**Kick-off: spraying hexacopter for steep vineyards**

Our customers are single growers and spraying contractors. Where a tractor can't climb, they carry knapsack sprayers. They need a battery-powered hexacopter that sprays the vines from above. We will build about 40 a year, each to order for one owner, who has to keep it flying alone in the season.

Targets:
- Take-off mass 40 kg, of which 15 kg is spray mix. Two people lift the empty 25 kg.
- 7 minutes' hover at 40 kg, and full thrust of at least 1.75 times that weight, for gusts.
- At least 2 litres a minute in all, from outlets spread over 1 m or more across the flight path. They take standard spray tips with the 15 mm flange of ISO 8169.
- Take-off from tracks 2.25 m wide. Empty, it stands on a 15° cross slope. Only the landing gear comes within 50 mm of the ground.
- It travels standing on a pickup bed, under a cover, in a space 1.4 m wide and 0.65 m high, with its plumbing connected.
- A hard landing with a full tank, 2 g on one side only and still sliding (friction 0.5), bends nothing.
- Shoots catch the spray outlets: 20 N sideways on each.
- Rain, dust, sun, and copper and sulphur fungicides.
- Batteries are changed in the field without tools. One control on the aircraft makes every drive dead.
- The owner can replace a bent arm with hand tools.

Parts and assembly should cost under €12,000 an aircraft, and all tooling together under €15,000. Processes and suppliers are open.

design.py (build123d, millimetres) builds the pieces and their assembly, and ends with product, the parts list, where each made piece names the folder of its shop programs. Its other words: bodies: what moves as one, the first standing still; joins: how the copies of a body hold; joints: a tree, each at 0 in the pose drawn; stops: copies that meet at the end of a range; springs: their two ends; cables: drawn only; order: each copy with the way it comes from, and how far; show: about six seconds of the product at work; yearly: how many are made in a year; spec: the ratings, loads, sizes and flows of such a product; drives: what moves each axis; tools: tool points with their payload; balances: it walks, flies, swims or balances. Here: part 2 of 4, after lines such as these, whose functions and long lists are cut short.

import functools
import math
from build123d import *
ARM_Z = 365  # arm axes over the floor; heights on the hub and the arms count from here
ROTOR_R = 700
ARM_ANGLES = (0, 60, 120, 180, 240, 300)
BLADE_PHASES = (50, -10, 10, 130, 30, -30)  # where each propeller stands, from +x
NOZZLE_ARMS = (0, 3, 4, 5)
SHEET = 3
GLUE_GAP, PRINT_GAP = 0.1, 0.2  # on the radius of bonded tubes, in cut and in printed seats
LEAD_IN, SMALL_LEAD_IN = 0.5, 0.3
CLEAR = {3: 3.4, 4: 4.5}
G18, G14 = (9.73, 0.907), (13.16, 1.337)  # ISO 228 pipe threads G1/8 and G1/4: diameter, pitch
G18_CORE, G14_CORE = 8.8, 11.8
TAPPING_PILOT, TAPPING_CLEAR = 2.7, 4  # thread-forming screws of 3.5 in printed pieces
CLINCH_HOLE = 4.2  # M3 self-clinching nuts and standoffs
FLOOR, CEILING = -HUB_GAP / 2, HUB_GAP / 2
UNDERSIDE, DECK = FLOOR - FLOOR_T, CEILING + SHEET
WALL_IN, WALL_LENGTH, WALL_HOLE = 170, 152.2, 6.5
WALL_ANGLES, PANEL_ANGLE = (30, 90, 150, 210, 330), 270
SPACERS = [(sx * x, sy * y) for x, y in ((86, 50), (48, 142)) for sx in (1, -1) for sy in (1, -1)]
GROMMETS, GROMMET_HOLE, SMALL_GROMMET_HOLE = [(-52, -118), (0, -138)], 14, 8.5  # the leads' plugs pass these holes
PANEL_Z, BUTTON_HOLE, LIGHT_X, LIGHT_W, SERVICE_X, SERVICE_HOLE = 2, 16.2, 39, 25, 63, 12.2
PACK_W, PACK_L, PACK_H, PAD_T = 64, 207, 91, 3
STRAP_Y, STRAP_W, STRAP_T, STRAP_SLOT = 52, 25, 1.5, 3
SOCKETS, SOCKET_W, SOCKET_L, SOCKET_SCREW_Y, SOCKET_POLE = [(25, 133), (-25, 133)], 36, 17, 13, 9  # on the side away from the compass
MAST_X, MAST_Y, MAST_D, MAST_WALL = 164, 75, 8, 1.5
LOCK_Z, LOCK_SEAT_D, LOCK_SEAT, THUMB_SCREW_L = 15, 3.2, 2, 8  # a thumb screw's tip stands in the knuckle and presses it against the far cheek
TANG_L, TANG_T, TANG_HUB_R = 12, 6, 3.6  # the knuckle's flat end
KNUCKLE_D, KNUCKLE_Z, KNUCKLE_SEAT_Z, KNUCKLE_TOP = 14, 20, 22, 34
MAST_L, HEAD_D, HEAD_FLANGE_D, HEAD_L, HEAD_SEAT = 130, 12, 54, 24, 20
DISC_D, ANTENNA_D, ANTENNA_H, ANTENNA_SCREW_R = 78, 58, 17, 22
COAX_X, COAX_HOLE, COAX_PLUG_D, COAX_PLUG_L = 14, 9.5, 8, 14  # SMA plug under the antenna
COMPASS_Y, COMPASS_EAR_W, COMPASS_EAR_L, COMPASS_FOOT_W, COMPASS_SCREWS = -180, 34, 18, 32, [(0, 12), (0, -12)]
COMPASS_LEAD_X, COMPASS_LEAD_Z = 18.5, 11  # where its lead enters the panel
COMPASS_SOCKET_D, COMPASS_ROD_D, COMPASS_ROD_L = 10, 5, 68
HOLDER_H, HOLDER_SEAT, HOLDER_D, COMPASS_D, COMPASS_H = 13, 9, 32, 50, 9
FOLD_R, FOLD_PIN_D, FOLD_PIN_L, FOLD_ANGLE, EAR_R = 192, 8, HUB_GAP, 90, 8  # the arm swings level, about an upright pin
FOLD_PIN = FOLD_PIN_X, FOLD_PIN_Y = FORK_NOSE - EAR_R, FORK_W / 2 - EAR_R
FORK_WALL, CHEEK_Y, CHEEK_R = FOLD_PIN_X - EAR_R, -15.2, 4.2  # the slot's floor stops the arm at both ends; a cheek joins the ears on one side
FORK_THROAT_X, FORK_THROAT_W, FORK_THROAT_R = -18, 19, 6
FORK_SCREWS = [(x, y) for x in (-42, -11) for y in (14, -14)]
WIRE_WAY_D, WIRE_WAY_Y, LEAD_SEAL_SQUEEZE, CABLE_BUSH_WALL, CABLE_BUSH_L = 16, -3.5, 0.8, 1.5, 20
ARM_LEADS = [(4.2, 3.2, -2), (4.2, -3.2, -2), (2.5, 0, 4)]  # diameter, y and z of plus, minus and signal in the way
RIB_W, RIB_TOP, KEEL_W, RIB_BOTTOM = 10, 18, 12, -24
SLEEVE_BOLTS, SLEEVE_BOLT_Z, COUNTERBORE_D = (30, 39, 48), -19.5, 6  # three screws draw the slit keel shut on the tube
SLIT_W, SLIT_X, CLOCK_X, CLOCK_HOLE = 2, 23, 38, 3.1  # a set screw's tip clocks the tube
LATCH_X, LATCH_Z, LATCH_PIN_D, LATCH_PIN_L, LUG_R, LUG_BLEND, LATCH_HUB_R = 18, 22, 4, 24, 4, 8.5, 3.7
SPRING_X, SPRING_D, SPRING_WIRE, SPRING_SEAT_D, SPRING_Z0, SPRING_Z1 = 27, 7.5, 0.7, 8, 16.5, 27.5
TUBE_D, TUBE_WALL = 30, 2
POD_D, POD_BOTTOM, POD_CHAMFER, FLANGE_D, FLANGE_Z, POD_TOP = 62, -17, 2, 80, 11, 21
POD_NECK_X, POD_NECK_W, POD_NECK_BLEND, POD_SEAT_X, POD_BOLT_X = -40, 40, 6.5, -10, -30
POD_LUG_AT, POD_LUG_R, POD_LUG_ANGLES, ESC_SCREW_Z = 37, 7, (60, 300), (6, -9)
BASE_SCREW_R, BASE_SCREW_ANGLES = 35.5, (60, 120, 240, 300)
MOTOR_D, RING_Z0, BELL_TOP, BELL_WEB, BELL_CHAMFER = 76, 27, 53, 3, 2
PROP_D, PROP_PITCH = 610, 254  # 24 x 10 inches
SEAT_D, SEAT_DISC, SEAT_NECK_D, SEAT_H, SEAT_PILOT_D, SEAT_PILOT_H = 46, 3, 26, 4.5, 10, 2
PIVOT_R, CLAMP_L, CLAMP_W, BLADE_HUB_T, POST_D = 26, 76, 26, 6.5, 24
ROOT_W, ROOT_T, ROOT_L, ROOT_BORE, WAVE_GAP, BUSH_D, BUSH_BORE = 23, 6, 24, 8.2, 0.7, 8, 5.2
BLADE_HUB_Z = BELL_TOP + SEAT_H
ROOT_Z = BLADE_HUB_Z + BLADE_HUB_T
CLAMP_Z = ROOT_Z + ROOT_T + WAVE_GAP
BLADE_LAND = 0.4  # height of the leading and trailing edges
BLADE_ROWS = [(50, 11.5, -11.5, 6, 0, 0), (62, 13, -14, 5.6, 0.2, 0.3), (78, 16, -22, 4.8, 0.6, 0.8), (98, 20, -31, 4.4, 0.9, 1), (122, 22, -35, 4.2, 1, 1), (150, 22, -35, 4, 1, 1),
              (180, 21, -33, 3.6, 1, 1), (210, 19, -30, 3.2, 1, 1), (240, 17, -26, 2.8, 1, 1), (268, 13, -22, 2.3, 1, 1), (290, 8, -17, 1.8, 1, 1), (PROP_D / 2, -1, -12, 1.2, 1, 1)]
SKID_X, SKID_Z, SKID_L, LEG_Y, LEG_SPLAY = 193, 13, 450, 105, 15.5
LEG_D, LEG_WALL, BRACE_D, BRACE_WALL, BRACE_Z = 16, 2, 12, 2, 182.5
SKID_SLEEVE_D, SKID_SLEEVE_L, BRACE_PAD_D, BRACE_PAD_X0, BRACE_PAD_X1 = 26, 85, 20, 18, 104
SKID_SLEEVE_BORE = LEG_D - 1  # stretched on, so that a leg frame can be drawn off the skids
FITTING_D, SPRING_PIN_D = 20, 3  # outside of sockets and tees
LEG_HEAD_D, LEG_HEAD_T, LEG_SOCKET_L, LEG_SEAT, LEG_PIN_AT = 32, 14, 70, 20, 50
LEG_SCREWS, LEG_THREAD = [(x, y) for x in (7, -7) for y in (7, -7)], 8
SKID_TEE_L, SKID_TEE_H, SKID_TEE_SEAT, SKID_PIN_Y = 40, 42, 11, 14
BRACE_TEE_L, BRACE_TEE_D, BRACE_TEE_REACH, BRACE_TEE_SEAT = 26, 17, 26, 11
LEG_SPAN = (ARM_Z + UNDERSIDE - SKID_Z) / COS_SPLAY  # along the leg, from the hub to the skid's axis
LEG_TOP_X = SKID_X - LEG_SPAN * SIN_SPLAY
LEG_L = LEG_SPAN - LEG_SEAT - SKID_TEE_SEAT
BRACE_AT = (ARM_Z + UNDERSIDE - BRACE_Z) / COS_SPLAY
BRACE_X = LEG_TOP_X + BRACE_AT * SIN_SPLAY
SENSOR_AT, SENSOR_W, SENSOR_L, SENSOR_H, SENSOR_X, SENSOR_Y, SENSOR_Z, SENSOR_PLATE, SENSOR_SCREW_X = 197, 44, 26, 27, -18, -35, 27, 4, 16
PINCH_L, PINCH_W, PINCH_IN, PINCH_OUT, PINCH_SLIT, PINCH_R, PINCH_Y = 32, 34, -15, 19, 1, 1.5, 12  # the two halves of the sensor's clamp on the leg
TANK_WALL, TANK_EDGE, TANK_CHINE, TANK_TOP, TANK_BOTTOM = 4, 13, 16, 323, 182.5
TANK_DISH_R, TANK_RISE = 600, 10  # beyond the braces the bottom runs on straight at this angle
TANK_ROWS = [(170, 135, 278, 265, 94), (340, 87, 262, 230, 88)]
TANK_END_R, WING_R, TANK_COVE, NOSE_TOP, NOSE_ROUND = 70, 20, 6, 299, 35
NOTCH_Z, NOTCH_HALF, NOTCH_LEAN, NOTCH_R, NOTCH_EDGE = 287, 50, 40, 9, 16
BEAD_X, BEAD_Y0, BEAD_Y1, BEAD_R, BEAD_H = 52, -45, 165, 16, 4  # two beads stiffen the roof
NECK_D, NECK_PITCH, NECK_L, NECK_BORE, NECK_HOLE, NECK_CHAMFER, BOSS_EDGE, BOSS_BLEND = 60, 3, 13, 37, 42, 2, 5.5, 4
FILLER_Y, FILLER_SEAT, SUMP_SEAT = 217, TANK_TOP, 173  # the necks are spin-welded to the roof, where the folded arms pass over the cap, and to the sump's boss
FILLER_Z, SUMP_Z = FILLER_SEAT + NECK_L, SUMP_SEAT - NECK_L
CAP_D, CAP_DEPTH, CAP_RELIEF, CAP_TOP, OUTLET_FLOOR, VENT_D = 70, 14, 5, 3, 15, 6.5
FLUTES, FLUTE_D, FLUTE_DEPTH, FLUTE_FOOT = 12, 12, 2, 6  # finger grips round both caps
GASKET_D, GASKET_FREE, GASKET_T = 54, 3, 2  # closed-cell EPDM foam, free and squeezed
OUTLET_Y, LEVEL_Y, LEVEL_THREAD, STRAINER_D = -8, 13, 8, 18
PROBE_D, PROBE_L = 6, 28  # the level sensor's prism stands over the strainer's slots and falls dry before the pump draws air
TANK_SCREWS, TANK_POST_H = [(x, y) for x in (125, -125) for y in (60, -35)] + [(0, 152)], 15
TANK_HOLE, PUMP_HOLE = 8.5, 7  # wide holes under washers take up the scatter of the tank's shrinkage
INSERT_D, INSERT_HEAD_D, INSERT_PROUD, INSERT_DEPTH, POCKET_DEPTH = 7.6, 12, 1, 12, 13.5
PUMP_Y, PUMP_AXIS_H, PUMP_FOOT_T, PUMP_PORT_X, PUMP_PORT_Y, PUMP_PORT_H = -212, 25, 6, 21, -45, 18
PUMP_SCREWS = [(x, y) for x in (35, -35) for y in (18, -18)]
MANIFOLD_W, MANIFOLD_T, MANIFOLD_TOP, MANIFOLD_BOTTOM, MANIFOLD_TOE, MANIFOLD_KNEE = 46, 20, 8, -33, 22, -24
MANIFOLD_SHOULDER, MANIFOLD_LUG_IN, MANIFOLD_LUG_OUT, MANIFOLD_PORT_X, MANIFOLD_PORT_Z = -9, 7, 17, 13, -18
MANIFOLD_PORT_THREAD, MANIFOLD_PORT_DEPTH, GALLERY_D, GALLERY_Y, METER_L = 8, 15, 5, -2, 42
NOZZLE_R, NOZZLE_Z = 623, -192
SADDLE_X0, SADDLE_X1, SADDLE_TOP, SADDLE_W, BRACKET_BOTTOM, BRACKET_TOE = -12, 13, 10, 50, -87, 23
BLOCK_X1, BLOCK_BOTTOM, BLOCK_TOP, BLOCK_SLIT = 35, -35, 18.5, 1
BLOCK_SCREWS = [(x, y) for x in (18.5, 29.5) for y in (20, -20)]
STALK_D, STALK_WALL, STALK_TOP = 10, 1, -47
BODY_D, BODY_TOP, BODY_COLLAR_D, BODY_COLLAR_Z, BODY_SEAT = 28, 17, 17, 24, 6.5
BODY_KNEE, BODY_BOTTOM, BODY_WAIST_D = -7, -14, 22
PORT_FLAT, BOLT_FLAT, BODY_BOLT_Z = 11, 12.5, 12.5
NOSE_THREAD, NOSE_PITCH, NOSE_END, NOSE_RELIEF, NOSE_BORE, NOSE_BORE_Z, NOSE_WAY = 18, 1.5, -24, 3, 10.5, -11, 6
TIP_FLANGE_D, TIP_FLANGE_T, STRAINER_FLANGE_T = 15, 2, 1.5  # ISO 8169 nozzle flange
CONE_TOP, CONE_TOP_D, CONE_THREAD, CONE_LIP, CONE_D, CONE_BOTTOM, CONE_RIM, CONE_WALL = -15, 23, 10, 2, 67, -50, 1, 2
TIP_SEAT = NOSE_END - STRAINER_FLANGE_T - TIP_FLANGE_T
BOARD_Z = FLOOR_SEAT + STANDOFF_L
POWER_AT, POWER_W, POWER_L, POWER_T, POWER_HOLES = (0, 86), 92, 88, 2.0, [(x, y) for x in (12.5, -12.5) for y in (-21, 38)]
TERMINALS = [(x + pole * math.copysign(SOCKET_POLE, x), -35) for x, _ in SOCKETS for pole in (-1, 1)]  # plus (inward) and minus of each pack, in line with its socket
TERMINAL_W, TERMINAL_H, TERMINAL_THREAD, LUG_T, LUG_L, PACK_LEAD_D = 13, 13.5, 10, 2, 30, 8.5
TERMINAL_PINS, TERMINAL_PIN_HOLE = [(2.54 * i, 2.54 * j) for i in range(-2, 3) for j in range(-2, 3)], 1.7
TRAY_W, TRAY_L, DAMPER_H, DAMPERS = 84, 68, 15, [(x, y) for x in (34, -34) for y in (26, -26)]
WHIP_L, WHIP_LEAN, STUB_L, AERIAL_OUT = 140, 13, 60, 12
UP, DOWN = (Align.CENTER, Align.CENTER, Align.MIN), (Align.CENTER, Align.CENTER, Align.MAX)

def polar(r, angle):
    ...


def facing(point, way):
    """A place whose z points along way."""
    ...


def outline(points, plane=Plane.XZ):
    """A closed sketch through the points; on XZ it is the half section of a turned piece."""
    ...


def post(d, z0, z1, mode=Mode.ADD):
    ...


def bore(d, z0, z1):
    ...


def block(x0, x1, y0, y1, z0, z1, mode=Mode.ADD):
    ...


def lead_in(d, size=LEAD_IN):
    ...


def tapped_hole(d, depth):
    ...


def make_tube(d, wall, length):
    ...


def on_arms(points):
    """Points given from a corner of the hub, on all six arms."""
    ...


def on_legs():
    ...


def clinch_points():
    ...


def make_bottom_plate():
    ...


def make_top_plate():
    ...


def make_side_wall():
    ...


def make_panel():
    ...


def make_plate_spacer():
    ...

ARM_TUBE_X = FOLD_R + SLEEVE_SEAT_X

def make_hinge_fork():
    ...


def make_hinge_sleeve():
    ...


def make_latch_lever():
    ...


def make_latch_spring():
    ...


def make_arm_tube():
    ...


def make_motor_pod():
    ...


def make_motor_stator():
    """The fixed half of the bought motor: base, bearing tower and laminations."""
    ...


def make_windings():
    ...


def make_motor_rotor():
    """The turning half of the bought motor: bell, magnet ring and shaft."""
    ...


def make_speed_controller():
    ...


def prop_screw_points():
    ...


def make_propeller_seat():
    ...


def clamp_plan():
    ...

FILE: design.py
def make_blade_hub():
    with BuildPart() as hub:
        extrude(clamp_plan(), amount=BLADE_HUB_T)
        post(POST_D, 0, CLAMP_Z - BLADE_HUB_Z)
        Hole(SEAT_PILOT_D / 2)
        with Locations(*prop_screw_points()):
            Hole(CLEAR[3] / 2)
        with Locations((PIVOT_R, 0), (-PIVOT_R, 0)):
            Hole(5 / 2)
    return hub.part


def make_blade_clamp():
    with BuildPart() as clamp:
        extrude(clamp_plan(), amount=SHEET)
        with Locations(*prop_screw_points()):
            Hole(CLEAR[3] / 2)
        with Locations((PIVOT_R, 0), (-PIVOT_R, 0)):
            Hole(BUSH_BORE / 2)
    return clamp.part


def make_blade_bush():
    return make_tube(BUSH_D, (BUSH_D - BUSH_BORE) / 2, ROOT_T + WAVE_GAP)


def blade_line(row, hand, u):
    """The point of a section's chord at u, from the trailing edge (0) to the leading edge (1)."""
    r, lead, trail, _, twist, _ = row
    y = trail + (lead - trail) * u
    return Vector(r - PIVOT_R, hand * y, y * twist * PROP_PITCH / (2 * math.pi * r))


def blade_section(row, hand):
    thick, foil = row[3], row[5]
    stations = (0, 0.15, 0.35, 0.55, 0.72, 0.86, 0.95, 1)
    swell = (0, 0.32, 0.66, 0.92, 1, 0.84, 0.5, 0)
    sides = []
    for way, share in ((1, 0.85), (-1, 0.15)):
        rise = [(1 - foil) * thick / 2 + foil * (BLADE_LAND / 2 + share * s * (thick - BLADE_LAND)) for s in swell]
        sides.append([blade_line(row, hand, u) + Vector(0, 0, way * h) for u, h in zip(stations, rise)])
    upper, lower = sides
    return Wire([Edge.make_spline(upper, parameters=stations), Edge.make_line(upper[-1], lower[-1]), Edge.make_spline(lower[::-1], parameters=[1 - u for u in stations[::-1]]), Edge.make_line(lower[0], upper[0])])


def make_blade(hand):
    """The laminate runs round the eye, which sees 105 MPa at full speed, a fifth of its strength."""
    with BuildPart() as blade:
        add(Solid.make_loft([blade_section(row, hand) for row in BLADE_ROWS]))
        with BuildSketch():
            Circle(ROOT_W / 2)
            Rectangle(ROOT_L, ROOT_W, align=(Align.MIN, Align.CENTER))
            Circle(ROOT_BORE / 2, mode=Mode.SUBTRACT)
        extrude(amount=ROOT_T / 2, both=True)
    return blade.part


def make_blade_ccw():
    return make_blade(1)


def make_blade_cw():
    with BuildPart() as blade:
        add(mirror(make_blade(1), Plane.XZ, mode=Mode.PRIVATE))
    return blade.part


# ================================================================ landing gear: z runs up the leg
LEG_SEAT_D, TEE_SEAT_D, BRACE_SEAT_D = LEG_D + 2 * GLUE_GAP, LEG_D + 2 * PRINT_GAP, BRACE_D + 2 * PRINT_GAP
LEVEL = Location((0, 0, 0), (0, LEG_SPLAY, 0))  # the level frame, seen from a leg
BRACE_L = 2 * (BRACE_X - BRACE_TEE_SEAT)
LEG_SOCKET_PROFILE = [(FITTING_D / 2 - LEAD_IN, -LEG_SOCKET_L), (FITTING_D / 2, LEAD_IN - LEG_SOCKET_L), (FITTING_D / 2, -LEG_HEAD_T - 5), (FITTING_D / 2 + 2, -LEG_HEAD_T - 1),
                      (LEG_HEAD_D / 2, -LEG_HEAD_T), (LEG_HEAD_D / 2, 5)]


def make_leg_socket():
    with BuildPart() as socket:
        revolve(outline([(0, -LEG_SOCKET_L), *LEG_SOCKET_PROFILE, (0, 5)]), Axis.Z)
        split(bisect_by=Plane(LEVEL), keep=Keep.BOTTOM)
        with Locations(facing((0, 0, -LEG_SOCKET_L), (0, 0, -1))):
            bore(LEG_SEAT_D, 0, LEG_SEAT - LEG_SOCKET_L)
            lead_in(LEG_SEAT_D)
        with Locations(facing((0, 0, -LEG_PIN_AT), (0, 1, 0))):
            Hole(SPRING_PIN_D / 2)
        with Locations(*[LEVEL * Pos(x, y) for x, y in LEG_SCREWS]):
            tapped_hole(4, LEG_THREAD)
    return socket.part


def make_leg():
    with BuildPart() as leg:
        add(make_tube(LEG_D, LEG_WALL, LEG_L))
        with Locations(*[facing((0, 0, LEG_L + LEG_SEAT - at), (0, 1, 0)) for at in (LEG_PIN_AT, BRACE_AT)]):
            Hole(SPRING_PIN_D / 2)
    return leg.part


def make_brace():
    return make_tube(BRACE_D, BRACE_WALL, BRACE_L)


def make_skid():
    with BuildPart() as skid:
        add(make_tube(LEG_D, LEG_WALL, SKID_L))
        with Locations(*[facing((0, 0, SKID_L / 2 + s * (LEG_Y + SKID_PIN_Y)), (1, 0, 0)) for s in (1, -1)]):
            Hole(SPRING_PIN_D / 2)
    return skid.part


def make_skid_sleeve():
    return make_tube(SKID_SLEEVE_D, (SKID_SLEEVE_D - SKID_SLEEVE_BORE) / 2, SKID_SLEEVE_L)


def make_brace_pad():
    return make_tube(BRACE_PAD_D, (BRACE_PAD_D - BRACE_D) / 2, BRACE_PAD_X1 - BRACE_PAD_X0)


def make_skid_tee():
    with BuildPart() as tee:
        with Locations(facing((0, 0, 0), (0, 1, 0))):
            post(FITTING_D + 1, -SKID_TEE_L / 2, SKID_TEE_L / 2)
        post(FITTING_D + 0.6, 0, SKID_TEE_H)
        with Locations(facing((0, 0, 0), (0, 1, 0))):
            Hole(TEE_SEAT_D / 2)
        with Locations((0, 0, SKID_TEE_H)):
            bore(TEE_SEAT_D, 0, SKID_TEE_SEAT - SKID_TEE_H)
            lead_in(TEE_SEAT_D)
        with Locations(*[facing((0, s * SKID_PIN_Y, 0), (1, 0, 0)) for s in (1, -1)]):
            Hole(SPRING_PIN_D / 2)
    return tee.part


def make_brace_tee():
    inward = LEVEL * facing((0, 0, 0), (-1, 0, 0))
    with BuildPart() as tee:
        post(FITTING_D + 1, -BRACE_TEE_L / 2, BRACE_TEE_L / 2)
        with Locations(inward):
            post(BRACE_TEE_D, 0, BRACE_TEE_REACH)
            bore(BRACE_SEAT_D, BRACE_TEE_SEAT, BRACE_TEE_REACH)
        with Locations(inward * Pos(Z=BRACE_TEE_REACH)):
            lead_in(BRACE_SEAT_D)
        with Locations((0, 0, BRACE_TEE_L / 2)):
            Hole(TEE_SEAT_D / 2)
            lead_in(TEE_SEAT_D)
        with Locations(facing((0, 0, 0), (0, 1, 0))):
            Hole(SPRING_PIN_D / 2)
    return tee.part


def pinch_half(x0, x1, y0, hole):
    """One half of the sensor's clamp, from its slit to its back, with z along the leg."""
    with BuildPart() as half:
        block(x0, x1, y0, PINCH_W / 2, -PINCH_L / 2, PINCH_L / 2)
        fillet(half.faces().sort_by_distance((x1, 0, 0))[0].edges(), PINCH_R)
        Hole(LEG_D / 2)
        with Locations(*[facing((0, s * PINCH_Y, 0), (1, 0, 0)) for s in (1, -1)]):
            bore(hole, x0, x1)
    return half.part


def make_sensor_bracket():
    """The inner half of the clamp, with a back plate and a level shelf that the sensor hangs from; here z is upright."""
    back = SENSOR_Y + SENSOR_L / 2 + LEAD_IN
    with BuildPart() as bracket:
        with BuildSketch(Plane.XY.offset(SENSOR_Z - SENSOR_PLATE)):
            with Locations((SENSOR_X, back + SENSOR_PLATE)):
                Rectangle(SENSOR_W, SENSOR_L + LEAD_IN + SENSOR_PLATE, align=(Align.CENTER, Align.MAX))
        extrude(amount=SENSOR_PLATE)
        fillet(bracket.edges().filter_by(Axis.Z).group_by(Axis.Y)[0], SENSOR_PLATE)
        block(SENSOR_X - SENSOR_W / 2, SENSOR_X + SENSOR_W / 2, back, back + SENSOR_PLATE, SENSOR_Z - SENSOR_PLATE - SENSOR_H, SENSOR_Z)
        with Locations(LEVEL.inverse()):
            add(pinch_half(-PINCH_SLIT / 2, PINCH_IN, back, TAPPING_PILOT))
        with Locations(*[(SENSOR_X + s * SENSOR_SCREW_X, SENSOR_Y) for s in (1, -1)]):
            bore(CLEAR[3], SENSOR_Z - SENSOR_PLATE, SENSOR_Z)
    return bracket.part


def make_sensor_clamp():
    return pinch_half(PINCH_SLIT / 2, PINCH_OUT, -PINCH_W / 2, TAPPING_CLEAR)


# ================================================================ tank and plumbing
def tank_plan(row, inset):
    """A level section of the wings and the tail, which reach up to the hub."""
    z, body, end, wing, wing_y = row
    body, end, wing, wing_y = body - 1.04 * inset, end - inset, wing - 1.02 * inset, wing_y - inset
    half = [(wing, -wing_y), (wing, wing_y), (body, wing_y), (body, end)]
    with BuildSketch(Plane.XY.offset(z)) as plan:
        Polygon(*half, *[(-x, y) for x, y in half[::-1]], align=None)
        for (x, y), r in zip(half, (WING_R - inset, WING_R - inset, TANK_COVE + inset, TANK_END_R - inset)):
            fillet([v for v in plan.vertices() if abs(abs(v.X) - x) < 0.01 and abs(v.Y - y) < 0.01], r)
    return plan.sketch


def nose_plan(row, inset):
    z, body, end, *_ = row
    with BuildSketch(Plane.XY.offset(z)) as plan:
        Rectangle(2 * (body - 1.04 * inset), end - inset, align=(Align.CENTER, Align.MAX))
        fillet(plan.vertices().group_by(Axis.Y)[0], TANK_END_R - inset)
    return plan.sketch


def tank_nose(inset):
    """Lower than the wings, with round shoulders either side of the trough that the pump lies in."""
    lean, rise = math.tan(math.radians(NOTCH_LEAN)), NOSE_TOP - NOTCH_Z + TANK_EDGE
    floor, half = NOTCH_Z - inset, NOTCH_HALF + inset * math.tan(math.radians(45 - NOTCH_LEAN / 2))
    with BuildSketch(Plane.XZ) as notch:
        Polygon((-half, floor), (half, floor), (half + rise * lean, floor + rise), (-half - rise * lean, floor + rise), align=None)
        fillet(notch.vertices().group_by(Axis.Y)[0], NOTCH_R + inset)
    with BuildPart() as nose:
        loft([nose_plan(row, inset) for row in TANK_ROWS], ruled=True)
        split(bisect_by=Plane.XY.offset(NOSE_TOP - inset), keep=Keep.BOTTOM)
        fillet([e for e in nose.faces().sort_by(Axis.Z)[-1].edges() if e.center().Y < -1], NOSE_ROUND - inset)
        extrude(notch.sketch, amount=300, both=True, mode=Mode.SUBTRACT)
        fillet([e for e in nose.edges(Select.NEW) if e.center().Y < -1], NOTCH_EDGE - inset)
    return nose.part


def tank_dish(inset):
    """What lies over the tank's bottom: a ball round the sump, running out into troughs that rise to nose and tail."""
    r, centre = TANK_DISH_R - inset, (0, 0, TANK_BOTTOM + TANK_DISH_R)
    with BuildPart() as dish:
        with BuildSketch(Plane(origin=centre, x_dir=(1, 0, 0), z_dir=(0, *polar(1, -TANK_RISE)))):
            Circle(r)
            Rectangle(2 * r, r, align=(Align.CENTER, Align.MIN), mode=Mode.INTERSECT)
        revolve(axis=Axis(centre, (1, 0, 0)), revolution_arc=2 * TANK_RISE)
        for face in dish.faces().filter_by(GeomType.PLANE):
            extrude(face, amount=r)
    return dish.part


def insert_points():
    return [(x, y, TANK_TOP) for x, y in TANK_SCREWS] + [(x, PUMP_Y + y, NOTCH_Z) for x, y in PUMP_SCREWS]


@functools.cache
def tank_body(inset):
    """The tank's skin, or the room inside it, with filler and sump still closed."""
    with BuildPart() as tank:
        loft([tank_plan(row, inset) for row in TANK_ROWS], ruled=True)
        split(bisect_by=Plane.XY.offset(TANK_TOP - inset), keep=Keep.BOTTOM)
        fillet(tank.faces().sort_by(Axis.Z)[-1].edges(), TANK_EDGE - inset)
        add(tank_nose(inset))
        fillet([e for e in tank.edges(Select.NEW) if e.center().Z > TANK_ROWS[0][0] + 1], TANK_COVE + inset)
        add(tank_dish(inset), mode=Mode.INTERSECT)
        fillet(tank.edges(Select.NEW), TANK_CHINE - inset)
        post(NECK_D - 2 * inset, SUMP_SEAT + inset, TANK_BOTTOM + 20)
        fillet(tank.edges(Select.NEW), BOSS_BLEND + inset)
        fillet(tank.faces().filter_by(Plane.XY).sort_by(Axis.Z)[0].edges(), BOSS_EDGE - inset)
        for x in (BEAD_X, -BEAD_X):
            with BuildSketch(Plane.XY.offset(TANK_TOP + BEAD_H - BEAD_R)):
                with Locations((x, (BEAD_Y0 + BEAD_Y1) / 2)):
                    SlotCenterToCenter(BEAD_Y1 - BEAD_Y0, 2 * (BEAD_R - inset), rotation=90)
                    Rectangle(BEAD_R, 2 * BEAD_Y1, align=(Align.MIN, Align.CENTER), mode=Mode.INTERSECT)
            revolve(axis=Axis((x, 0, TANK_TOP + BEAD_H - BEAD_R), (0, 1, 0)))
            fillet(tank.edges(Select.NEW), BOSS_BLEND + inset)
        with BuildPart(mode=Mode.PRIVATE) as pocket:
            post(INSERT_D + 2 * inset, INSERT_PROUD, -POCKET_DEPTH - inset)
            if inset:
                fillet(pocket.edges().sort_by(Axis.Z)[0], inset)
        with Locations(*insert_points()):
            add(pocket.part, mode=Mode.SUBTRACT)
    return tank.part


NECKS = [Location((0, FILLER_Y, FILLER_SEAT)), Location((0, 0, SUMP_SEAT), (180, 0, 0))]


def make_tank():
    with BuildPart() as tank:
        add(tank_body(0))
        add(tank_body(TANK_WALL), mode=Mode.SUBTRACT)
        with Locations(*NECKS):
            bore(NECK_HOLE, 1, -2 * TANK_WALL)
    return tank.part


NECK_PILOT_D = NECK_HOLE - 0.1
NECK_PROFILE = [(NECK_D / 2 - NECK_CHAMFER, NECK_L), (NECK_D / 2, NECK_L - NECK_CHAMFER), (NECK_D / 2, 0), (NECK_PILOT_D / 2, 0), (NECK_PILOT_D / 2, -TANK_WALL)]


def make_tank_neck():
    with BuildPart() as neck:
        revolve(outline([(0, NECK_L), *NECK_PROFILE, (0, -TANK_WALL)]), Axis.Z)
        Hole(NECK_BORE / 2)
    return neck.part


CAP_RELIEF_D, FLUTE_AT = NECK_D + 0.6, (CAP_D + FLUTE_D) / 2 - FLUTE_DEPTH


def cap_profile(floor):
    return [(CAP_D / 2 - LEAD_IN, -CAP_DEPTH), (CAP_D / 2, LEAD_IN - CAP_DEPTH), (CAP_D / 2, floor - 2), (CAP_D / 2 - 2, floor)]


def cap_blank(floor):
    """z = 0 is the face that presses the gasket; the mouth looks down."""
    with BuildPart() as cap:
        revolve(outline([(0, -CAP_DEPTH), *cap_profile(floor), (0, floor)]), Axis.Z)
        bore(NECK_D, 0, -CAP_DEPTH)
        bore(CAP_RELIEF_D, 0, -CAP_RELIEF)
        with PolarLocations(FLUTE_AT, FLUTES):
            bore(FLUTE_D, FLUTE_FOOT - CAP_DEPTH, floor)
    return cap.part


def make_filler_cap():
    with BuildPart() as cap:
        add(cap_blank(CAP_TOP))
        Hole(VENT_D / 2)
    return cap.part


def make_outlet_cap():
    with BuildPart() as cap:
        add(cap_blank(OUTLET_FLOOR))
        with Locations((0, -OUTLET_Y)):
            Hole(G14[0] / 2)
        with Locations((0, -LEVEL_Y)):
            Hole(LEVEL_THREAD / 2)
    return cap.part


def make_cap_gasket():
    return make_tube(GASKET_D, (GASKET_D - NECK_BORE - 2) / 2, GASKET_FREE)


def manifold_front():
    half = [(MANIFOLD_TOE / 2, MANIFOLD_BOTTOM), (MANIFOLD_W / 2, MANIFOLD_KNEE), (MANIFOLD_W / 2, MANIFOLD_SHOULDER), (MANIFOLD_LUG_OUT, MANIFOLD_SHOULDER),
            (MANIFOLD_LUG_OUT, MANIFOLD_TOP), (MANIFOLD_LUG_IN, MANIFOLD_TOP), (MANIFOLD_LUG_IN, MANIFOLD_SHOULDER)]
    with BuildSketch(Plane.XZ) as front:
        Polygon(*half, *[(-x, z) for x, z in half[::-1]], align=None)
        fillet([v for v in front.vertices() if abs(v.Y - MANIFOLD_SHOULDER) < 0.01 and abs(v.X) < MANIFOLD_LUG_OUT + 1], 3.2)
    return front.sketch


MANIFOLD_BEVEL = [(3, MANIFOLD_TOP), (MANIFOLD_T / 2, MANIFOLD_TOP - 7)]  # clears the tank
MANIFOLD_INLET_THREAD, MANIFOLD_INLET_DEPTH, PLUG_THREAD = 9, 16, 7


def make_manifold():
    with BuildPart() as manifold:
        extrude(manifold_front(), amount=MANIFOLD_T / 2, both=True)
        extrude(outline([*MANIFOLD_BEVEL, (MANIFOLD_T / 2, MANIFOLD_TOP)], Plane.YZ), amount=MANIFOLD_W, both=True, mode=Mode.SUBTRACT)
        with Locations(facing((0, 0, 0), (1, 0, 0))):
            Hole((BRACE_D + GLUE_GAP) / 2)
        with Locations(*[facing((s * (MANIFOLD_LUG_IN + MANIFOLD_LUG_OUT) / 2, 0, 0), (0, -1, 0)) for s in (1, -1)]):
            bore(3, 0, MANIFOLD_T)
        with Locations(*[facing((s * MANIFOLD_PORT_X, MANIFOLD_T / 2, MANIFOLD_PORT_Z), (0, 1, 0)) for s in (1, -1)]):
            bore(G18[0], 0, -MANIFOLD_PORT_THREAD)
            bore(G18_CORE, 0, -MANIFOLD_PORT_DEPTH)
        with Locations(facing((0, 0, MANIFOLD_BOTTOM), (0, 0, -1))):
            bore(G14[0], 0, -MANIFOLD_INLET_THREAD)
            bore(G14_CORE, 0, -MANIFOLD_INLET_DEPTH)
        with Locations(facing((MANIFOLD_W / 2, GALLERY_Y, MANIFOLD_PORT_Z), (1, 0, 0))):
            bore(6, 0, -PLUG_THREAD)
            bore(GALLERY_D, 0, -MANIFOLD_W / 2 - MANIFOLD_PORT_X)
    return manifold.part


# ================================================================ nozzles
def make_nozzle_bracket():
    middle, length = (SADDLE_X0 + SADDLE_X1) / 2, SADDLE_X1 - SADDLE_X0
    with BuildPart() as bracket:
        for z, long, wide, r in ((BRACKET_BOTTOM, BRACKET_TOE - 1, BRACKET_TOE, 8), (-8, length, SADDLE_W, 3), (SADDLE_TOP, length, SADDLE_W - 14, 3)):
            with BuildSketch(Plane.XY.offset(z)):
                with Locations((middle, 0)):
                    RectangleRounded(long, wide, r)
        loft(ruled=True)
        with BuildSketch(Plane.XY.offset(BLOCK_BOTTOM)):
            with Locations(((SADDLE_X1 - 3 + BLOCK_X1) / 2, 0)):
                RectangleRounded(BLOCK_X1 - SADDLE_X1 + 3, SADDLE_W, 2.5)
        extrude(amount=-BLOCK_SLIT / 2 - BLOCK_BOTTOM)
        with Locations(facing((0, 0, 0), (1, 0, 0))):
            Hole(TUBE_D / 2)
        block(SADDLE_X0 - 1, BLOCK_X1, -TUBE_D / 2, TUBE_D / 2, 0, SADDLE_TOP, Mode.SUBTRACT)
        with Locations(facing((0, 0, BRACKET_BOTTOM), (0, 0, -1))):
            bore(STALK_D + 2 * PRINT_GAP, 0, BRACKET_BOTTOM - STALK_TOP)
            lead_in(STALK_D + 2 * PRINT_GAP)
        with BuildSketch(Plane.XY.offset(STALK_TOP + 4)):  # lightening pocket
            with Locations((middle, 0)):
                RectangleRounded(length - 8, TUBE_D - 4, 4)
        extrude(amount=-STALK_TOP, mode=Mode.SUBTRACT)
        with Locations(*BLOCK_SCREWS):
            bore(TAPPING_PILOT, 0, -17)
    return bracket.part


def make_bracket_cap():
    with BuildPart() as cap:
        with BuildSketch(Plane.XY.offset(BLOCK_SLIT / 2)):
            with Locations(((SADDLE_X1 + 0.5 + BLOCK_X1) / 2, 0)):
                RectangleRounded(BLOCK_X1 - SADDLE_X1 - 0.5, SADDLE_W, 2.5)
        extrude(amount=BLOCK_TOP - BLOCK_SLIT / 2)
        chamfer(cap.faces().sort_by(Axis.Z)[-1].edges(), 0.8)
        with Locations(facing((0, 0, 0), (1, 0, 0))):
            Hole(TUBE_D / 2)
        with Locations(*BLOCK_SCREWS):
            Hole(TAPPING_CLEAR / 2)
    return cap.part


STALK_L = STALK_TOP - NOZZLE_Z - BODY_SEAT
NOSE_NECK_D = NOSE_THREAD - 2.4
BODY_PROFILE = [(NOSE_THREAD / 2 - 1, NOSE_END), (NOSE_THREAD / 2, NOSE_END + 1), (NOSE_THREAD / 2, BODY_BOTTOM - NOSE_RELIEF), (NOSE_NECK_D / 2, BODY_BOTTOM - NOSE_RELIEF), (NOSE_NECK_D / 2, BODY_BOTTOM),
                (BODY_WAIST_D / 2, BODY_BOTTOM), (BODY_D / 2, BODY_KNEE), (BODY_D / 2, BODY_TOP - 1), (BODY_D / 2 - 1, BODY_TOP), (BODY_COLLAR_D / 2, BODY_TOP),
                (BODY_COLLAR_D / 2, BODY_COLLAR_Z - 1), (BODY_COLLAR_D / 2 - 1, BODY_COLLAR_Z)]


def make_nozzle_stalk():
    with BuildPart() as stalk:
        add(make_tube(STALK_D, STALK_WALL, STALK_L))
        with Locations(facing((0, 0, BODY_BOLT_Z - BODY_SEAT), (1, 0, 0))):
            Hole(CLEAR[3] / 2)
    return stalk.part


def make_nozzle_body():
    with BuildPart() as body:
        revolve(outline([(0, NOSE_END), *BODY_PROFILE, (0, BODY_COLLAR_Z)]), Axis.Z)
        Box(2 * BOLT_FLAT, 2 * PORT_FLAT, 4 * BODY_COLLAR_Z, mode=Mode.INTERSECT)
        with Locations((0, 0, BODY_COLLAR_Z)):
            bore(STALK_D + GLUE_GAP, 0, BODY_SEAT - BODY_COLLAR_Z)
        bore(NOSE_BORE, NOSE_END, NOSE_BORE_Z)
        bore(NOSE_WAY, NOSE_END, 0)
        with Locations(facing((0, 0, 0), (0, 1, 0))):
            Hole(G18[0] / 2)
        with Locations(facing((0, 0, BODY_BOLT_Z), (1, 0, 0))):
            Hole(CLEAR[3] / 2)
    return body.part

CONE_SPREAD, CONE_ROOF = (CONE_D - CONE_TOP_D) / 2 / (CONE_TOP - CONE_BOTTOM - CONE_RIM), TIP_SEAT - CONE_LIP
CONE_OUTSIDE = [(CONE_TOP_D / 2, CONE_TOP), (CONE_D / 2, CONE_BOTTOM + CONE_RIM), (CONE_D / 2, CONE_BOTTOM)]
CONE_INSIDE = [(CONE_D / 2 - CONE_WALL, CONE_BOTTOM), (CONE_D / 2 - CONE_WALL - CONE_SPREAD * (CONE_ROOF - CONE_BOTTOM), CONE_ROOF), (NOSE_BORE / 2, CONE_ROOF)]


def make_nozzle_cone():
    with BuildPart() as cone:
        revolve(outline([(NOSE_BORE / 2, CONE_TOP), *CONE_OUTSIDE, *CONE_INSIDE]), Axis.Z)
        bore(NOSE_THREAD, CONE_TOP, CONE_TOP - CONE_THREAD)
        bore(NOSE_THREAD - NOSE_PITCH, CONE_TOP, TIP_SEAT)
    return cone.part


# ================================================================ bought parts
BUTTON_HEADS = {3: (5.7, 1.65, 2), 4: (7.6, 2.2, 2.5), 5: (9.5, 2.75, 3), 6: (10.5, 3.3, 4)}  # ISO 7380: head, height, key


def hexagon(across, z0, z1, mode=Mode.ADD):
    with BuildPart(mode=Mode.PRIVATE) as prism:
        with BuildSketch(Plane.XY.offset(z0)):
            RegularPolygon(across / 2, 6, major_radius=False)
        extrude(amount=z1 - z0)
    add(prism.part, mode=mode)


def make_screw(d, length, head, key):
    top = head[-1][1]
    with BuildPart() as screw:
        revolve(outline([(0, -length), (0.38 * d, -length), (d / 2, 0.12 * d - length), *head, (0, top)]), Axis.Z)
        hexagon(key, top - 0.35 * d, top, Mode.SUBTRACT)
    return screw.part


def make_button_screw(d, length):
    head, high, key = BUTTON_HEADS[d]
    return make_screw(d, length, [(d / 2, 0), (head / 2, 0), (head / 2, 0.15 * high), (0.45 * head, 0.4 * high), (0.35 * head, 0.75 * high), (0.22 * head, high)], key)


def make_cap_screw(length):
    return make_screw(3, length, [(1.5, 0), (2.75, 0), (2.75, 2.7), (2.5, 3)], 2.5)


def make_countersunk_screw(length):
    return make_screw(3, length, [(1.5, -1.86), (3.36, 0)], 2)


def make_tapping_screw():
    with BuildPart() as screw:
        revolve(outline([(0, -32), (0.35, -32), (1.75, -29.2), (1.75, 0), (3.3, 0), (3.3, 1.7), (2.25, 2.9), (0, 2.9)]), Axis.Z)
        with PolarLocations(0, 2, angular_range=180):
            block(-1.7, 1.7, -0.35, 0.35, 1.3, 2.9, Mode.SUBTRACT)
    return screw.part


def make_set_screw(d, length):
    return make_screw(d, length, [(d / 2, 0)], d / 2)


def make_thumb_screw():
    with BuildPart() as screw:
        post(12, 0, 2.5)
        chamfer(screw.edges().filter_by(GeomType.CIRCLE), 0.3)
        with PolarLocations(6.2, 24):
            bore(0.9, 0, 2.5)
        post(3, 0, -THUMB_SCREW_L)
    return screw.part


def make_nut(d, across, high, collar=0):
    with BuildPart() as nut:
        hexagon(across, 0, high)
        if collar:
            post(0.93 * across, high, high + collar)
        Hole(d / 2)
    return nut.part


def make_dowel(d, length):
    with BuildPart() as dowel:
        post(d, 0, length)
        chamfer(dowel.edges().filter_by(GeomType.CIRCLE), d / 10)
    return dowel.part


def make_spring_pin():
    with BuildPart() as pin:
        add(make_tube(SPRING_PIN_D, 0.6, FITTING_D))
        block(0, SPRING_PIN_D, -0.15, 0.15, 0, FITTING_D, Mode.SUBTRACT)
    return pin.part


def make_stepped(steps, hole=0):
    """A round part from (diameter, from, to) steps."""
    with BuildPart() as part:
        for d, z0, z1 in steps:
            post(d, z0, z1)
        if hole:
            Hole(hole / 2)
    return part.part


def make_grommet(hole, way, wall=1.5, membrane=0.8):
    with BuildPart() as grommet:
        post(hole + 2 * wall, 0, wall)
        post(hole + 2 * wall, -SHEET, -SHEET - wall)
        fillet(grommet.edges().filter_by(GeomType.CIRCLE), 0.4 * wall)
        post(hole, 0, -SHEET)
        bore(hole - 2 * wall, wall - membrane, -SHEET - wall)
        Hole(way / 2)
    return grommet.part


def make_vent(hole):
    return make_stepped([(11, 0, 3), (hole, 0, -6), (hole + 0.8, -SHEET, -SHEET - 1.5)], 1.5)


def make_tank_insert():  # without the knurl and grooves that key it in the wall
    return make_stepped([(INSERT_HEAD_D, 0, INSERT_PROUD), (INSERT_D, 0, -INSERT_DEPTH)], 5)


def make_lead_seal():
    """z runs along the arm, x is upright."""
    with BuildPart() as seal:
        post(WIRE_WAY_D + 2 * LEAD_SEAL_SQUEEZE, 0, FORK_WALL - FORK_THROAT_X)
        for d, y, z in ARM_LEADS:
            with Locations((z, y)):
                Hole(d / 2)
    return seal.part


def make_cable_bush():
    with BuildPart() as bush:
        add(make_tube(WIRE_WAY_D - GLUE_GAP, CABLE_BUSH_WALL, CABLE_BUSH_L))
        fillet(bush.edges().filter_by(GeomType.CIRCLE).group_by(SortBy.RADIUS)[0], 1.2)
    return bush.part


def make_power_terminal():
    with BuildPart() as terminal:
        Box(TERMINAL_W, TERMINAL_W, TERMINAL_H, align=UP)
        with Locations(*TERMINAL_PINS):
            Box(1.1, 1.1, POWER_T + 1, align=DOWN)
        bore(6, TERMINAL_H, TERMINAL_H - TERMINAL_THREAD)
    return terminal.part


def make_cable_lug():
    with BuildPart() as lug:
        with BuildSketch():
            Circle(6)
            Rectangle(12, 13, align=(Align.CENTER, Align.MIN))
            Circle(3.2, mode=Mode.SUBTRACT)
        extrude(amount=LUG_T)
        with Locations(facing((0, 0, PACK_LEAD_D / 2), (0, 1, 0))):
            post(PACK_LEAD_D - 0.3, 11, LUG_L)
    return lug.part


def make_damper():
    with BuildPart() as damper:
        post(12, 0, DAMPER_H)
        bore(3, 0, 4)
        bore(3, DAMPER_H - 4, DAMPER_H)
    return damper.part


def make_push_in(thread, tube, across, high):
    with BuildPart() as fitting:
        hexagon(across, 0, 5)
        post(across - 0.2, 0, high - 2.5)
        post(tube + 2, 0, high)
        post(tube + 4, high - 1.4, high)
        post(thread[0], 0, -round(thread[0] / 3 + 2.8))
        Hole(0.375 * tube)
        bore(tube + 0.2, 3, high)
    return fitting.part


FITTING_H, BIG_FITTING_H, ELBOW_H, ELBOW_REACH = 21, 24, 15, 23.5


def make_push_in_elbow():
    with BuildPart() as elbow:
        hexagon(13, 0, 5)
        post(G18[0], 0, -6)
        post(14, 5, ELBOW_H)
        with Locations(facing((0, 0, ELBOW_H), (1, 0, 0))):
            Sphere(7.5)
            post(14.4, 0, ELBOW_REACH - 2.5)
            post(12, 0, ELBOW_REACH)
            bore(5.6, 0, ELBOW_REACH)
            bore(8.2, 5, ELBOW_REACH)
        bore(5.4, -6, ELBOW_H + 1)
    return elbow.part


def make_flow_meter():
    with BuildPart() as meter:
        hexagon(17, 0, 5)
        post(G14[0], 0, -7)
        post(16, 0, METER_L - 3)
        post(14, 0, METER_L)
        block(-5, 5, 0, 12, 10, 24)  # Hall pick-up
        Hole(3.5)
        bore(10.2, METER_L - 16, METER_L)
    return meter.part


def make_level_sensor():
    with BuildPart() as sensor:
        hexagon(12, 0, 5)
        post(9, 0, 12)
        post(LEVEL_THREAD, 0, -OUTLET_FLOOR)
        post(PROBE_D, 0, -OUTLET_FLOOR - PROBE_L)
        with Locations((0, 0, -OUTLET_FLOOR - PROBE_L)):
            Cone(0.5, PROBE_D / 2, 4, align=DOWN)
    return sensor.part


def make_strainer():  # the cage without its mesh
    with BuildPart() as strainer:
        post(STRAINER_D, 0, 30)
        post(G14[0], 0, -7)
        bore(STRAINER_D - 3, 2, 28.5)
        bore(8, -7, 2)
        with PolarLocations(STRAINER_D / 2, 10):
            block(-3, 1, -1.2, 1.2, 2, 27, Mode.SUBTRACT)
    return strainer.part


def make_check_strainer():  # without its mesh, and with its valve open
    return make_stepped([(TIP_FLANGE_D, 0, STRAINER_FLANGE_T), (NOSE_BORE - 1, 0, 13)], 4)


def make_spray_tip():
    with BuildPart() as tip:
        post(TIP_FLANGE_D, 0, TIP_FLANGE_T)
        post(NOSE_BORE - 0.5, 0, -8)
        bore(5, TIP_FLANGE_T, -5.5)
        Hole(0.6)
    return tip.part


PUMP_SHAFT = facing((0, 0, PUMP_AXIS_H), (0, 1, 0))


def make_pump_body():
    with BuildPart() as pump:
        with BuildSketch():
            RectangleRounded(86, 50, 6)
        extrude(amount=PUMP_FOOT_T)
        with Locations(*PUMP_SCREWS):
            Hole(PUMP_HOLE / 2)
        with Locations(PUMP_SHAFT):
            post(42, -10, 48)
            post(38, 48, 52)
        with BuildSketch(Plane.XZ.offset(10)):  # crank case
            with Locations((0, PUMP_AXIS_H - 1)):
                RectangleRounded(2 * PUMP_PORT_X - 1, 42, 12)
        extrude(amount=23)
        with BuildSketch(Plane.XZ.offset(33)):  # valve head
            with Locations((0, PUMP_PORT_H + 2)):
                RectangleRounded(2 * PUMP_PORT_X, 34, 4)
        extrude(amount=23)
        block(2, 14, -56, -69, -8, 29)  # pressure switch
        with Locations(*[facing((x, -56, z), (0, -1, 0)) for x in (16, -16) for z in (8, 32)]):
            post(4.5, 0, 2)
        with Locations(PUMP_SHAFT):
            bore(29, 3, 44)
            bore(22, -29, -14)
            bore(5.1, -31, 52)
        with Locations(*[facing((s * PUMP_PORT_X, PUMP_PORT_Y, PUMP_PORT_H), (s, 0, 0)) for s in (1, -1)]):
            bore(G14[0], 0, -9)
            bore(7, 0, -PUMP_PORT_X)
    return pump.part


def make_pump_rotor():
    with BuildPart() as rotor:
        with Locations(PUMP_SHAFT):
            post(5, -30.9, 51.5)
            post(28, 6, 34)
            post(12, 34, 42)
        with Locations(PUMP_SHAFT * Pos(1.5, 0)):
            post(16, -26, -18)  # eccentric
    return rotor.part


def make_battery():
    with BuildPart() as pack:
        Box(PACK_W, PACK_L, PACK_H, align=UP)
        fillet(pack.edges().filter_by(Axis.Y), 5)
    return pack.part


PACK_Z = DECK + SHEET + PAD_T
PACK_TOP = PACK_Z + PACK_H


def make_battery_strap():
    with BuildPart() as strap:
        with BuildSketch(Plane.XZ) as loop:
            for grow, mode in ((STRAP_T, Mode.ADD), (0, Mode.SUBTRACT)):
                with BuildSketch(mode=mode) as rim:
                    with Locations((0, (PACK_TOP + DECK) / 2)):
                        Rectangle(2 * (PACK_W + grow), PACK_TOP - DECK + 2 * grow)
                    fillet(rim.vertices().group_by(Axis.Y)[-1], 5 + grow)
        extrude(amount=STRAP_W / 2, both=True)
        block(10, 32, -STRAP_W / 2 - 2, STRAP_W / 2 + 2, PACK_TOP + 0.5, PACK_TOP + 5)  # buckle
    return strap.part


SOCKET_H, SOCKET_CUP_D, SOCKET_CUP_Z, PLUG_H = 10, 11, -9, 16


def make_battery_socket():
    with BuildPart() as socket:
        block(-SOCKET_W / 2, SOCKET_W / 2, -SOCKET_SCREW_Y - 4, SOCKET_SCREW_Y + 4, 0, -4)
        block(-SOCKET_W / 2, SOCKET_W / 2, -SOCKET_L / 2, SOCKET_L / 2, 0, SOCKET_H)
        block(-16, 16, -7, 7, 2, SOCKET_H, Mode.SUBTRACT)
        with Locations((SOCKET_POLE, 0), (-SOCKET_POLE, 0)):
            post(SOCKET_CUP_D, 0, SOCKET_CUP_Z - 6)
        post(5, 0, SOCKET_CUP_Z - 2)  # signal pins
        with Locations((0, SOCKET_SCREW_Y), (0, -SOCKET_SCREW_Y)):
            Hole(3 / 2)
    return socket.part


def make_battery_plug():
    with BuildPart() as plug:
        with BuildSketch():
            RectangleRounded(SOCKET_W, SOCKET_L, 3)
        extrude(amount=PLUG_H)
        block(-16.02, 16.02, -7.02, 7.02, 0, -7.5)  # a tight fit in the socket
    return plug.part


def make_module(width, length, height, ports):
    """A cased electronic module with its sockets, given as (x, y) on its rim."""
    with BuildPart() as module:
        with BuildSketch():
            RectangleRounded(width, length, 3)
        extrude(amount=height)
        chamfer(module.faces().sort_by(Axis.Z)[-1].edges(), 1)
        with Locations(*[(x, y, height / 2) for x, y in ports]):
            Box(6, 6, 4, mode=Mode.SUBTRACT)
    return module.part


PILOT_W, PILOT_L, PILOT_H = 50, 64, 14
PILOT_PORTS = [(x, y) for x in (PILOT_W / 2, -PILOT_W / 2) for y in range(-24, 25, 8)] + [(x, y) for x in (-16, -8, 0, 8, 16) for y in (PILOT_L / 2, -PILOT_L / 2)]


def make_antenna():
    with BuildPart() as antenna:
        post(ANTENNA_D, 0, ANTENNA_H)
        fillet(antenna.faces().sort_by(Axis.Z)[-1].edges(), 7)
        with PolarLocations(ANTENNA_SCREW_R, 4, 45):
            bore(3, 0, 6.5)
        with Locations((COAX_X, 0)):
            post(COAX_PLUG_D, 0, -COAX_PLUG_L)
    return antenna.part


def make_compass():
    with BuildPart() as compass:
        post(COMPASS_D, 0, COMPASS_H)
        fillet(compass.faces().sort_by(Axis.Z)[-1].edges(), 5)
        chamfer(compass.faces().sort_by(Axis.Z)[0].edges(), 2.5)
    return compass.part


def make_coax_socket():
    """An SMA bulkhead socket with its plug; z points out of the wall."""
    with BuildPart() as socket:
        post(6.35, 0, -9)
        hexagon(9, 0, 5)
        post(COAX_PLUG_D, 0, AERIAL_OUT)
    return socket.part


def make_aerial(length, lean, tip):
    with BuildPart() as aerial:
        add(make_coax_socket())
        with Locations(facing((0, 0, AERIAL_OUT), (0, *polar(1, 180 - lean)))):
            Sphere(4.6)
            Cone(4.2, tip / 2, length, align=UP)
    return aerial.part


def make_switch_body():
    with BuildPart() as switch:
        with BuildSketch():
            RectangleRounded(24, 24, 2)
        extrude(amount=2)
        post(19, 0, 3.5)
        post(16, 0, -26)
        bore(12.2, 3.5, -5)
    return switch.part


def make_status_light():
    with BuildPart() as light:
        Box(LIGHT_W, LIGHT_W, 1, align=UP)
        block(-LIGHT_W / 2, LIGHT_W / 2, -LIGHT_W / 2, LIGHT_W / 2, 0, -SHEET)
        block(-LIGHT_W / 2 - 2, LIGHT_W / 2 + 2, -LIGHT_W / 2 - 2, LIGHT_W / 2 + 2, -SHEET, -SHEET - 6)
    return light.part


def make_height_sensor():
    with BuildPart() as sensor:
        with BuildSketch():
            RectangleRounded(SENSOR_W, SENSOR_L, 4)
        extrude(amount=-SENSOR_H)
        fillet(sensor.faces().sort_by(Axis.Z)[0].edges(), 3)
        with Locations((SENSOR_SCREW_X, 0), (-SENSOR_SCREW_X, 0)):
            bore(3, 0, -5.5)
        with Locations((9, 0), (-9, 0)):
            bore(15, -SENSOR_H, 1.5 - SENSOR_H)  # lenses
    return sensor.part


# ================================================================ places
def place(x=0, y=0, z=0, turn=0):
    return Location((x, y, z), (0, 0, turn))


FLIP = Location((0, 0, 0), (180, 0, 0))
TO_X = Plane(origin=(0, 0, 0), x_dir=(0, 0, 1), z_dir=(1, 0, 0)).location  # z along +x, x upright
TO_Y = Location((0, 0, 0), (-90, 0, 0))  # z along +y
HUB = place(z=ARM_Z)
ARMS = [place(z=ARM_Z, turn=a) for a in ARM_ANGLES]
FOLDS = [arm * place(FOLD_R) for arm in ARMS]
MOTORS = [arm * place(ROTOR_R) for arm in ARMS]
ROTORS = [motor * place(turn=phase - a) for motor, phase, a in zip(MOTORS, BLADE_PHASES, ARM_ANGLES)]
PIVOTS = [[rotor * place(turn=t) * place(PIVOT_R, 0, ROOT_Z) for t in (0, 180)] for rotor in ROTORS]
BRACKETS = [ARMS[k] * place(NOZZLE_R) for k in NOZZLE_ARMS]
NOZZLES = [bracket * place(z=NOZZLE_Z) for bracket in BRACKETS]
PORTS = [(0, -1), (1, 1), (2, 1), (2, -1), (3, 1), (3, -1)]  # nozzle and side of the straight fittings
ELBOWS = [(0, 1), (1, -1)]


def on_wall(angle):
    return HUB * place(turn=angle - PANEL_ANGLE) * Plane(origin=(0, -WALL_IN, 0), x_dir=(1, 0, 0), z_dir=(0, -1, 0)).location


def on_port(k, side):
    return NOZZLES[k] * Plane(origin=(0, side * PORT_FLAT, 0), x_dir=(-1, 0, 0), z_dir=(0, side, 0)).location


PANEL = on_wall(PANEL_ANGLE) * place(0, PANEL_Z, SHEET)
WALL_FACE = {angle: on_wall(angle) * place(z=SHEET) for angle in WALL_ANGLES}
LEGS = [place(sx * LEG_TOP_X, sy * LEG_Y, ARM_Z + UNDERSIDE, 90 - 90 * sx) * LEVEL.inverse() for sy in (-1, 1) for sx in (1, -1)]  # near right, near left, far right, far left
SKIDS = [place(sx * SKID_X, 0, SKID_Z) * Location((0, 0, 0), (0, -sx * LEG_SPLAY, 0)) * TO_Y for sx in (1, -1)]
BRACES = [place(0, sy * LEG_Y, BRACE_Z) * TO_X for sy in (-1, 1)]
PINCH = LEGS[0] * place(z=-SENSOR_AT)
SENSOR = PINCH * LEVEL
MASTS = [HUB * place(s * MAST_X, MAST_Y, DECK, 90 - 90 * s) for s in (1, -1)]
MAST_TOP = KNUCKLE_SEAT_Z + MAST_L + HEAD_L - HEAD_SEAT
COMPASS = HUB * place(0, COMPASS_Y, DECK, -90)
HOLDER_Z = KNUCKLE_SEAT_Z + COMPASS_ROD_L - HOLDER_SEAT
POSTS = [*MASTS, COMPASS]
LOCK = facing((0, LOCK_SEAT - TANG_T / 2 - THUMB_SCREW_L, LOCK_Z), (0, -1, 0))
TERMINAL_PLACES = [HUB * place(POWER_AT[0] + x, POWER_AT[1] + y, BOARD_Z + POWER_T) for x, y in TERMINALS]
PUMP = place(0, PUMP_Y, NOTCH_Z + INSERT_PROUD)
PUMP_PORTS = [PUMP * facing((s * PUMP_PORT_X, PUMP_PORT_Y, PUMP_PORT_H), (s, 0, 0)) for s in (-1, 1)]
OUTLET = place(z=SUMP_Z - GASKET_T) * FLIP
MANIFOLD = place(0, -LEG_Y, BRACE_Z)
MANIFOLD_PORTS = [MANIFOLD * place(s * MANIFOLD_PORT_X, MANIFOLD_T / 2, MANIFOLD_PORT_Z) * TO_Y for s in (1, -1)]
METER = MANIFOLD * place(z=MANIFOLD_BOTTOM) * Location((0, 0, 0), (0, 180, 0))


def both_plates(points):
    return [HUB * place(x, y, UNDERSIDE) * FLIP for x, y in points] + [HUB * place(x, y, DECK) for x, y in points]


if __name__ == "__main__":
    m3x6, m3x8, m3x10, m3x30 = (make_button_screw(3, length) for length in (6, 8, 10, 30))
    m4x12, m5x16, m5x30 = make_button_screw(4, 12), make_button_screw(5, 16), make_button_screw(5, 30)
    cap14, cap25, cap40 = (make_cap_screw(length) for length in (14, 25, 40))
    lock_nut, set_screw, spring_pin, clinch_nut = make_nut(3, 5.5, 2.4, 1.6), make_set_screw(3, 4), make_spring_pin(), make_stepped([(6.3, 0, 1.5), (CLINCH_HOLE, 0, -0.9)], 3)
    big_fitting, thumb_screw = make_push_in(G14, 10, 17, BIG_FITTING_H), make_thumb_screw()

    def copies(piece, places):
        return [where * piece for where in places]

    assembly = Compound(children=[
        HUB * place(z=UNDERSIDE) * make_bottom_plate(),  # Bottom plate-1
        HUB * place(z=CEILING) * make_top_plate(),  # Top plate-1
        *copies(make_side_wall(), [on_wall(a) for a in WALL_ANGLES]),  # Side wall
        on_wall(PANEL_ANGLE) * make_panel(),  # Panel-1
        *copies(make_plate_spacer(), [HUB * place(x, y, FLOOR) for x, y in SPACERS]),  # Plate spacer
        *copies(m4x12, both_plates(SPACERS)),  # Spacer screw, thread lock
        *copies(clinch_nut, [HUB * place(x, y, CEILING) * FLIP for x, y in clinch_points()]),  # Clinch nut
        *copies(make_grommet(GROMMET_HOLE, 7), [HUB * place(x, y, FLOOR) for x, y in GROMMETS]),  # Floor grommet
        PANEL * place(COMPASS_LEAD_X, COMPASS_LEAD_Z - PANEL_Z) * make_grommet(SMALL_GROMMET_HOLE, 2.5),  # Small grommet-1
        WALL_FACE[90] * make_vent(WALL_HOLE),  # Breather-1

        *copies(make_hinge_fork(), FOLDS),  # Hinge fork
        *copies(m4x12, both_plates(on_arms(FORK_SCREWS))),  # Fork screw, thread lock
        *copies(make_dowel(FOLD_PIN_D, FOLD_PIN_L), [f * place(*FOLD_PIN, FLOOR) for f in FOLDS]),  # Hinge pin
        *copies(make_lead_seal(), [f * place(FORK_THROAT_X, WIRE_WAY_Y) * TO_X for f in FOLDS]),  # Lead seal
        *copies(make_hinge_sleeve(), FOLDS),  # Hinge sleeve
        *copies(make_cable_bush(), [f * place(FORK_WALL + SMALL_LEAD_IN, WIRE_WAY_Y) * TO_X for f in FOLDS]),  # Cable bush
        *copies(make_latch_lever(), FOLDS),  # Latch lever
        *copies(make_dowel(LATCH_PIN_D, LATCH_PIN_L), [f * place(LATCH_X, -LATCH_PIN_L / 2, LATCH_Z) * TO_Y for f in FOLDS]),  # Latch pin
        *copies(make_latch_spring(), [f * place(SPRING_X, 0, SPRING_Z0) for f in FOLDS]),  # Latch spring
        *copies(make_arm_tube(), [arm * place(ARM_TUBE_X) * TO_X for arm in ARMS]),  # Arm tube
        *copies(cap14, [f * facing((x, KEEL_W / 2, SLEEVE_BOLT_Z), (0, 1, 0)) for f in FOLDS for x in SLEEVE_BOLTS]),  # Sleeve bolt, thread lock
        *copies(make_set_screw(3, 5), [f * place(CLOCK_X, 0, RIB_TOP) for f in FOLDS]),  # Sleeve set screw, thread lock

        *copies(make_motor_pod(), MOTORS),  # Motor pod
        *copies(cap40, [m * place(POD_BOLT_X, POD_NECK_W / 2) * TO_Y for m in MOTORS]),  # Pod bolt, thread lock
        *copies(make_speed_controller(), MOTORS),  # Speed controller
        *copies(make_countersunk_screw(6), [m * place(POD_D / 2, 0, z) * TO_X for m in MOTORS for z in ESC_SCREW_Z]),  # Controller screw, thread lock
        *copies(make_motor_stator(), MOTORS),  # Motor stator
        *copies(make_windings(), MOTORS),  # Motor windings
        *copies(make_motor_rotor(), ROTORS),  # Motor rotor
        *copies(cap14, [m * place(*polar(BASE_SCREW_R, a), FLANGE_Z) * FLIP for m in MOTORS for a in BASE_SCREW_ANGLES]),  # Motor screw, thread lock

        *copies(make_propeller_seat(), [r * place(z=BELL_TOP) for r in ROTORS]),  # Propeller seat
        *copies(make_blade_hub(), [r * place(z=BLADE_HUB_Z) for r in ROTORS]),  # Blade hub
        *copies(make_blade_clamp(), [r * place(z=CLAMP_Z) for r in ROTORS]),  # Blade clamp
        *copies(cap25, [r * place(x, y, CLAMP_Z + SHEET) for r in ROTORS for x, y in prop_screw_points()]),  # Propeller screw, thread lock
        *copies(make_blade_ccw(), [p * place(z=ROOT_T / 2) for pair in PIVOTS[0::2] for p in pair]),  # Blade CCW
        *copies(make_blade_cw(), [p * place(z=ROOT_T / 2) for pair in PIVOTS[1::2] for p in pair]),  # Blade CW
        *copies(make_blade_bush(), [p for pair in PIVOTS for p in pair]),  # Blade bush
        *copies(make_tube(15, 3.3, WAVE_GAP), [p * place(z=ROOT_T) for pair in PIVOTS for p in pair]),  # Wave washer
        *copies(m5x16, [p * place(z=ROOT_T + WAVE_GAP + SHEET) for pair in PIVOTS for p in pair]),  # Blade screw, thread lock

        *copies(make_leg_socket(), LEGS),  # Leg socket
        *copies(m4x12, [HUB * place(x, y, FLOOR) for x, y in on_legs()]),  # Leg screw, thread lock
        *copies(make_leg(), [leg * place(z=-LEG_SEAT - LEG_L) for leg in LEGS]),  # Leg
        *copies(make_brace_tee(), [leg * place(z=-BRACE_AT) for leg in LEGS]),  # Brace tee
        *copies(make_skid_tee(), [leg * place(z=-LEG_SPAN) for leg in LEGS]),  # Skid tee
        *copies(spring_pin, [leg * place(0, -FITTING_D / 2, -at) * TO_Y for leg in LEGS for at in (LEG_PIN_AT, BRACE_AT)]),  # Leg pin
        *copies(spring_pin, [skid * place(-FITTING_D / 2, 0, s * (LEG_Y + SKID_PIN_Y)) * TO_X for s in (-1, 1) for skid in SKIDS]),  # Skid pin
        *copies(make_brace(), [brace * place(z=-BRACE_L / 2) for brace in BRACES]),  # Brace
        *copies(make_brace_pad(), [brace * place(z=z) for brace in BRACES for z in (BRACE_PAD_X0, -BRACE_PAD_X1)]),  # Brace pad
        *copies(make_skid(), [skid * place(z=-SKID_L / 2) for skid in SKIDS]),  # Skid
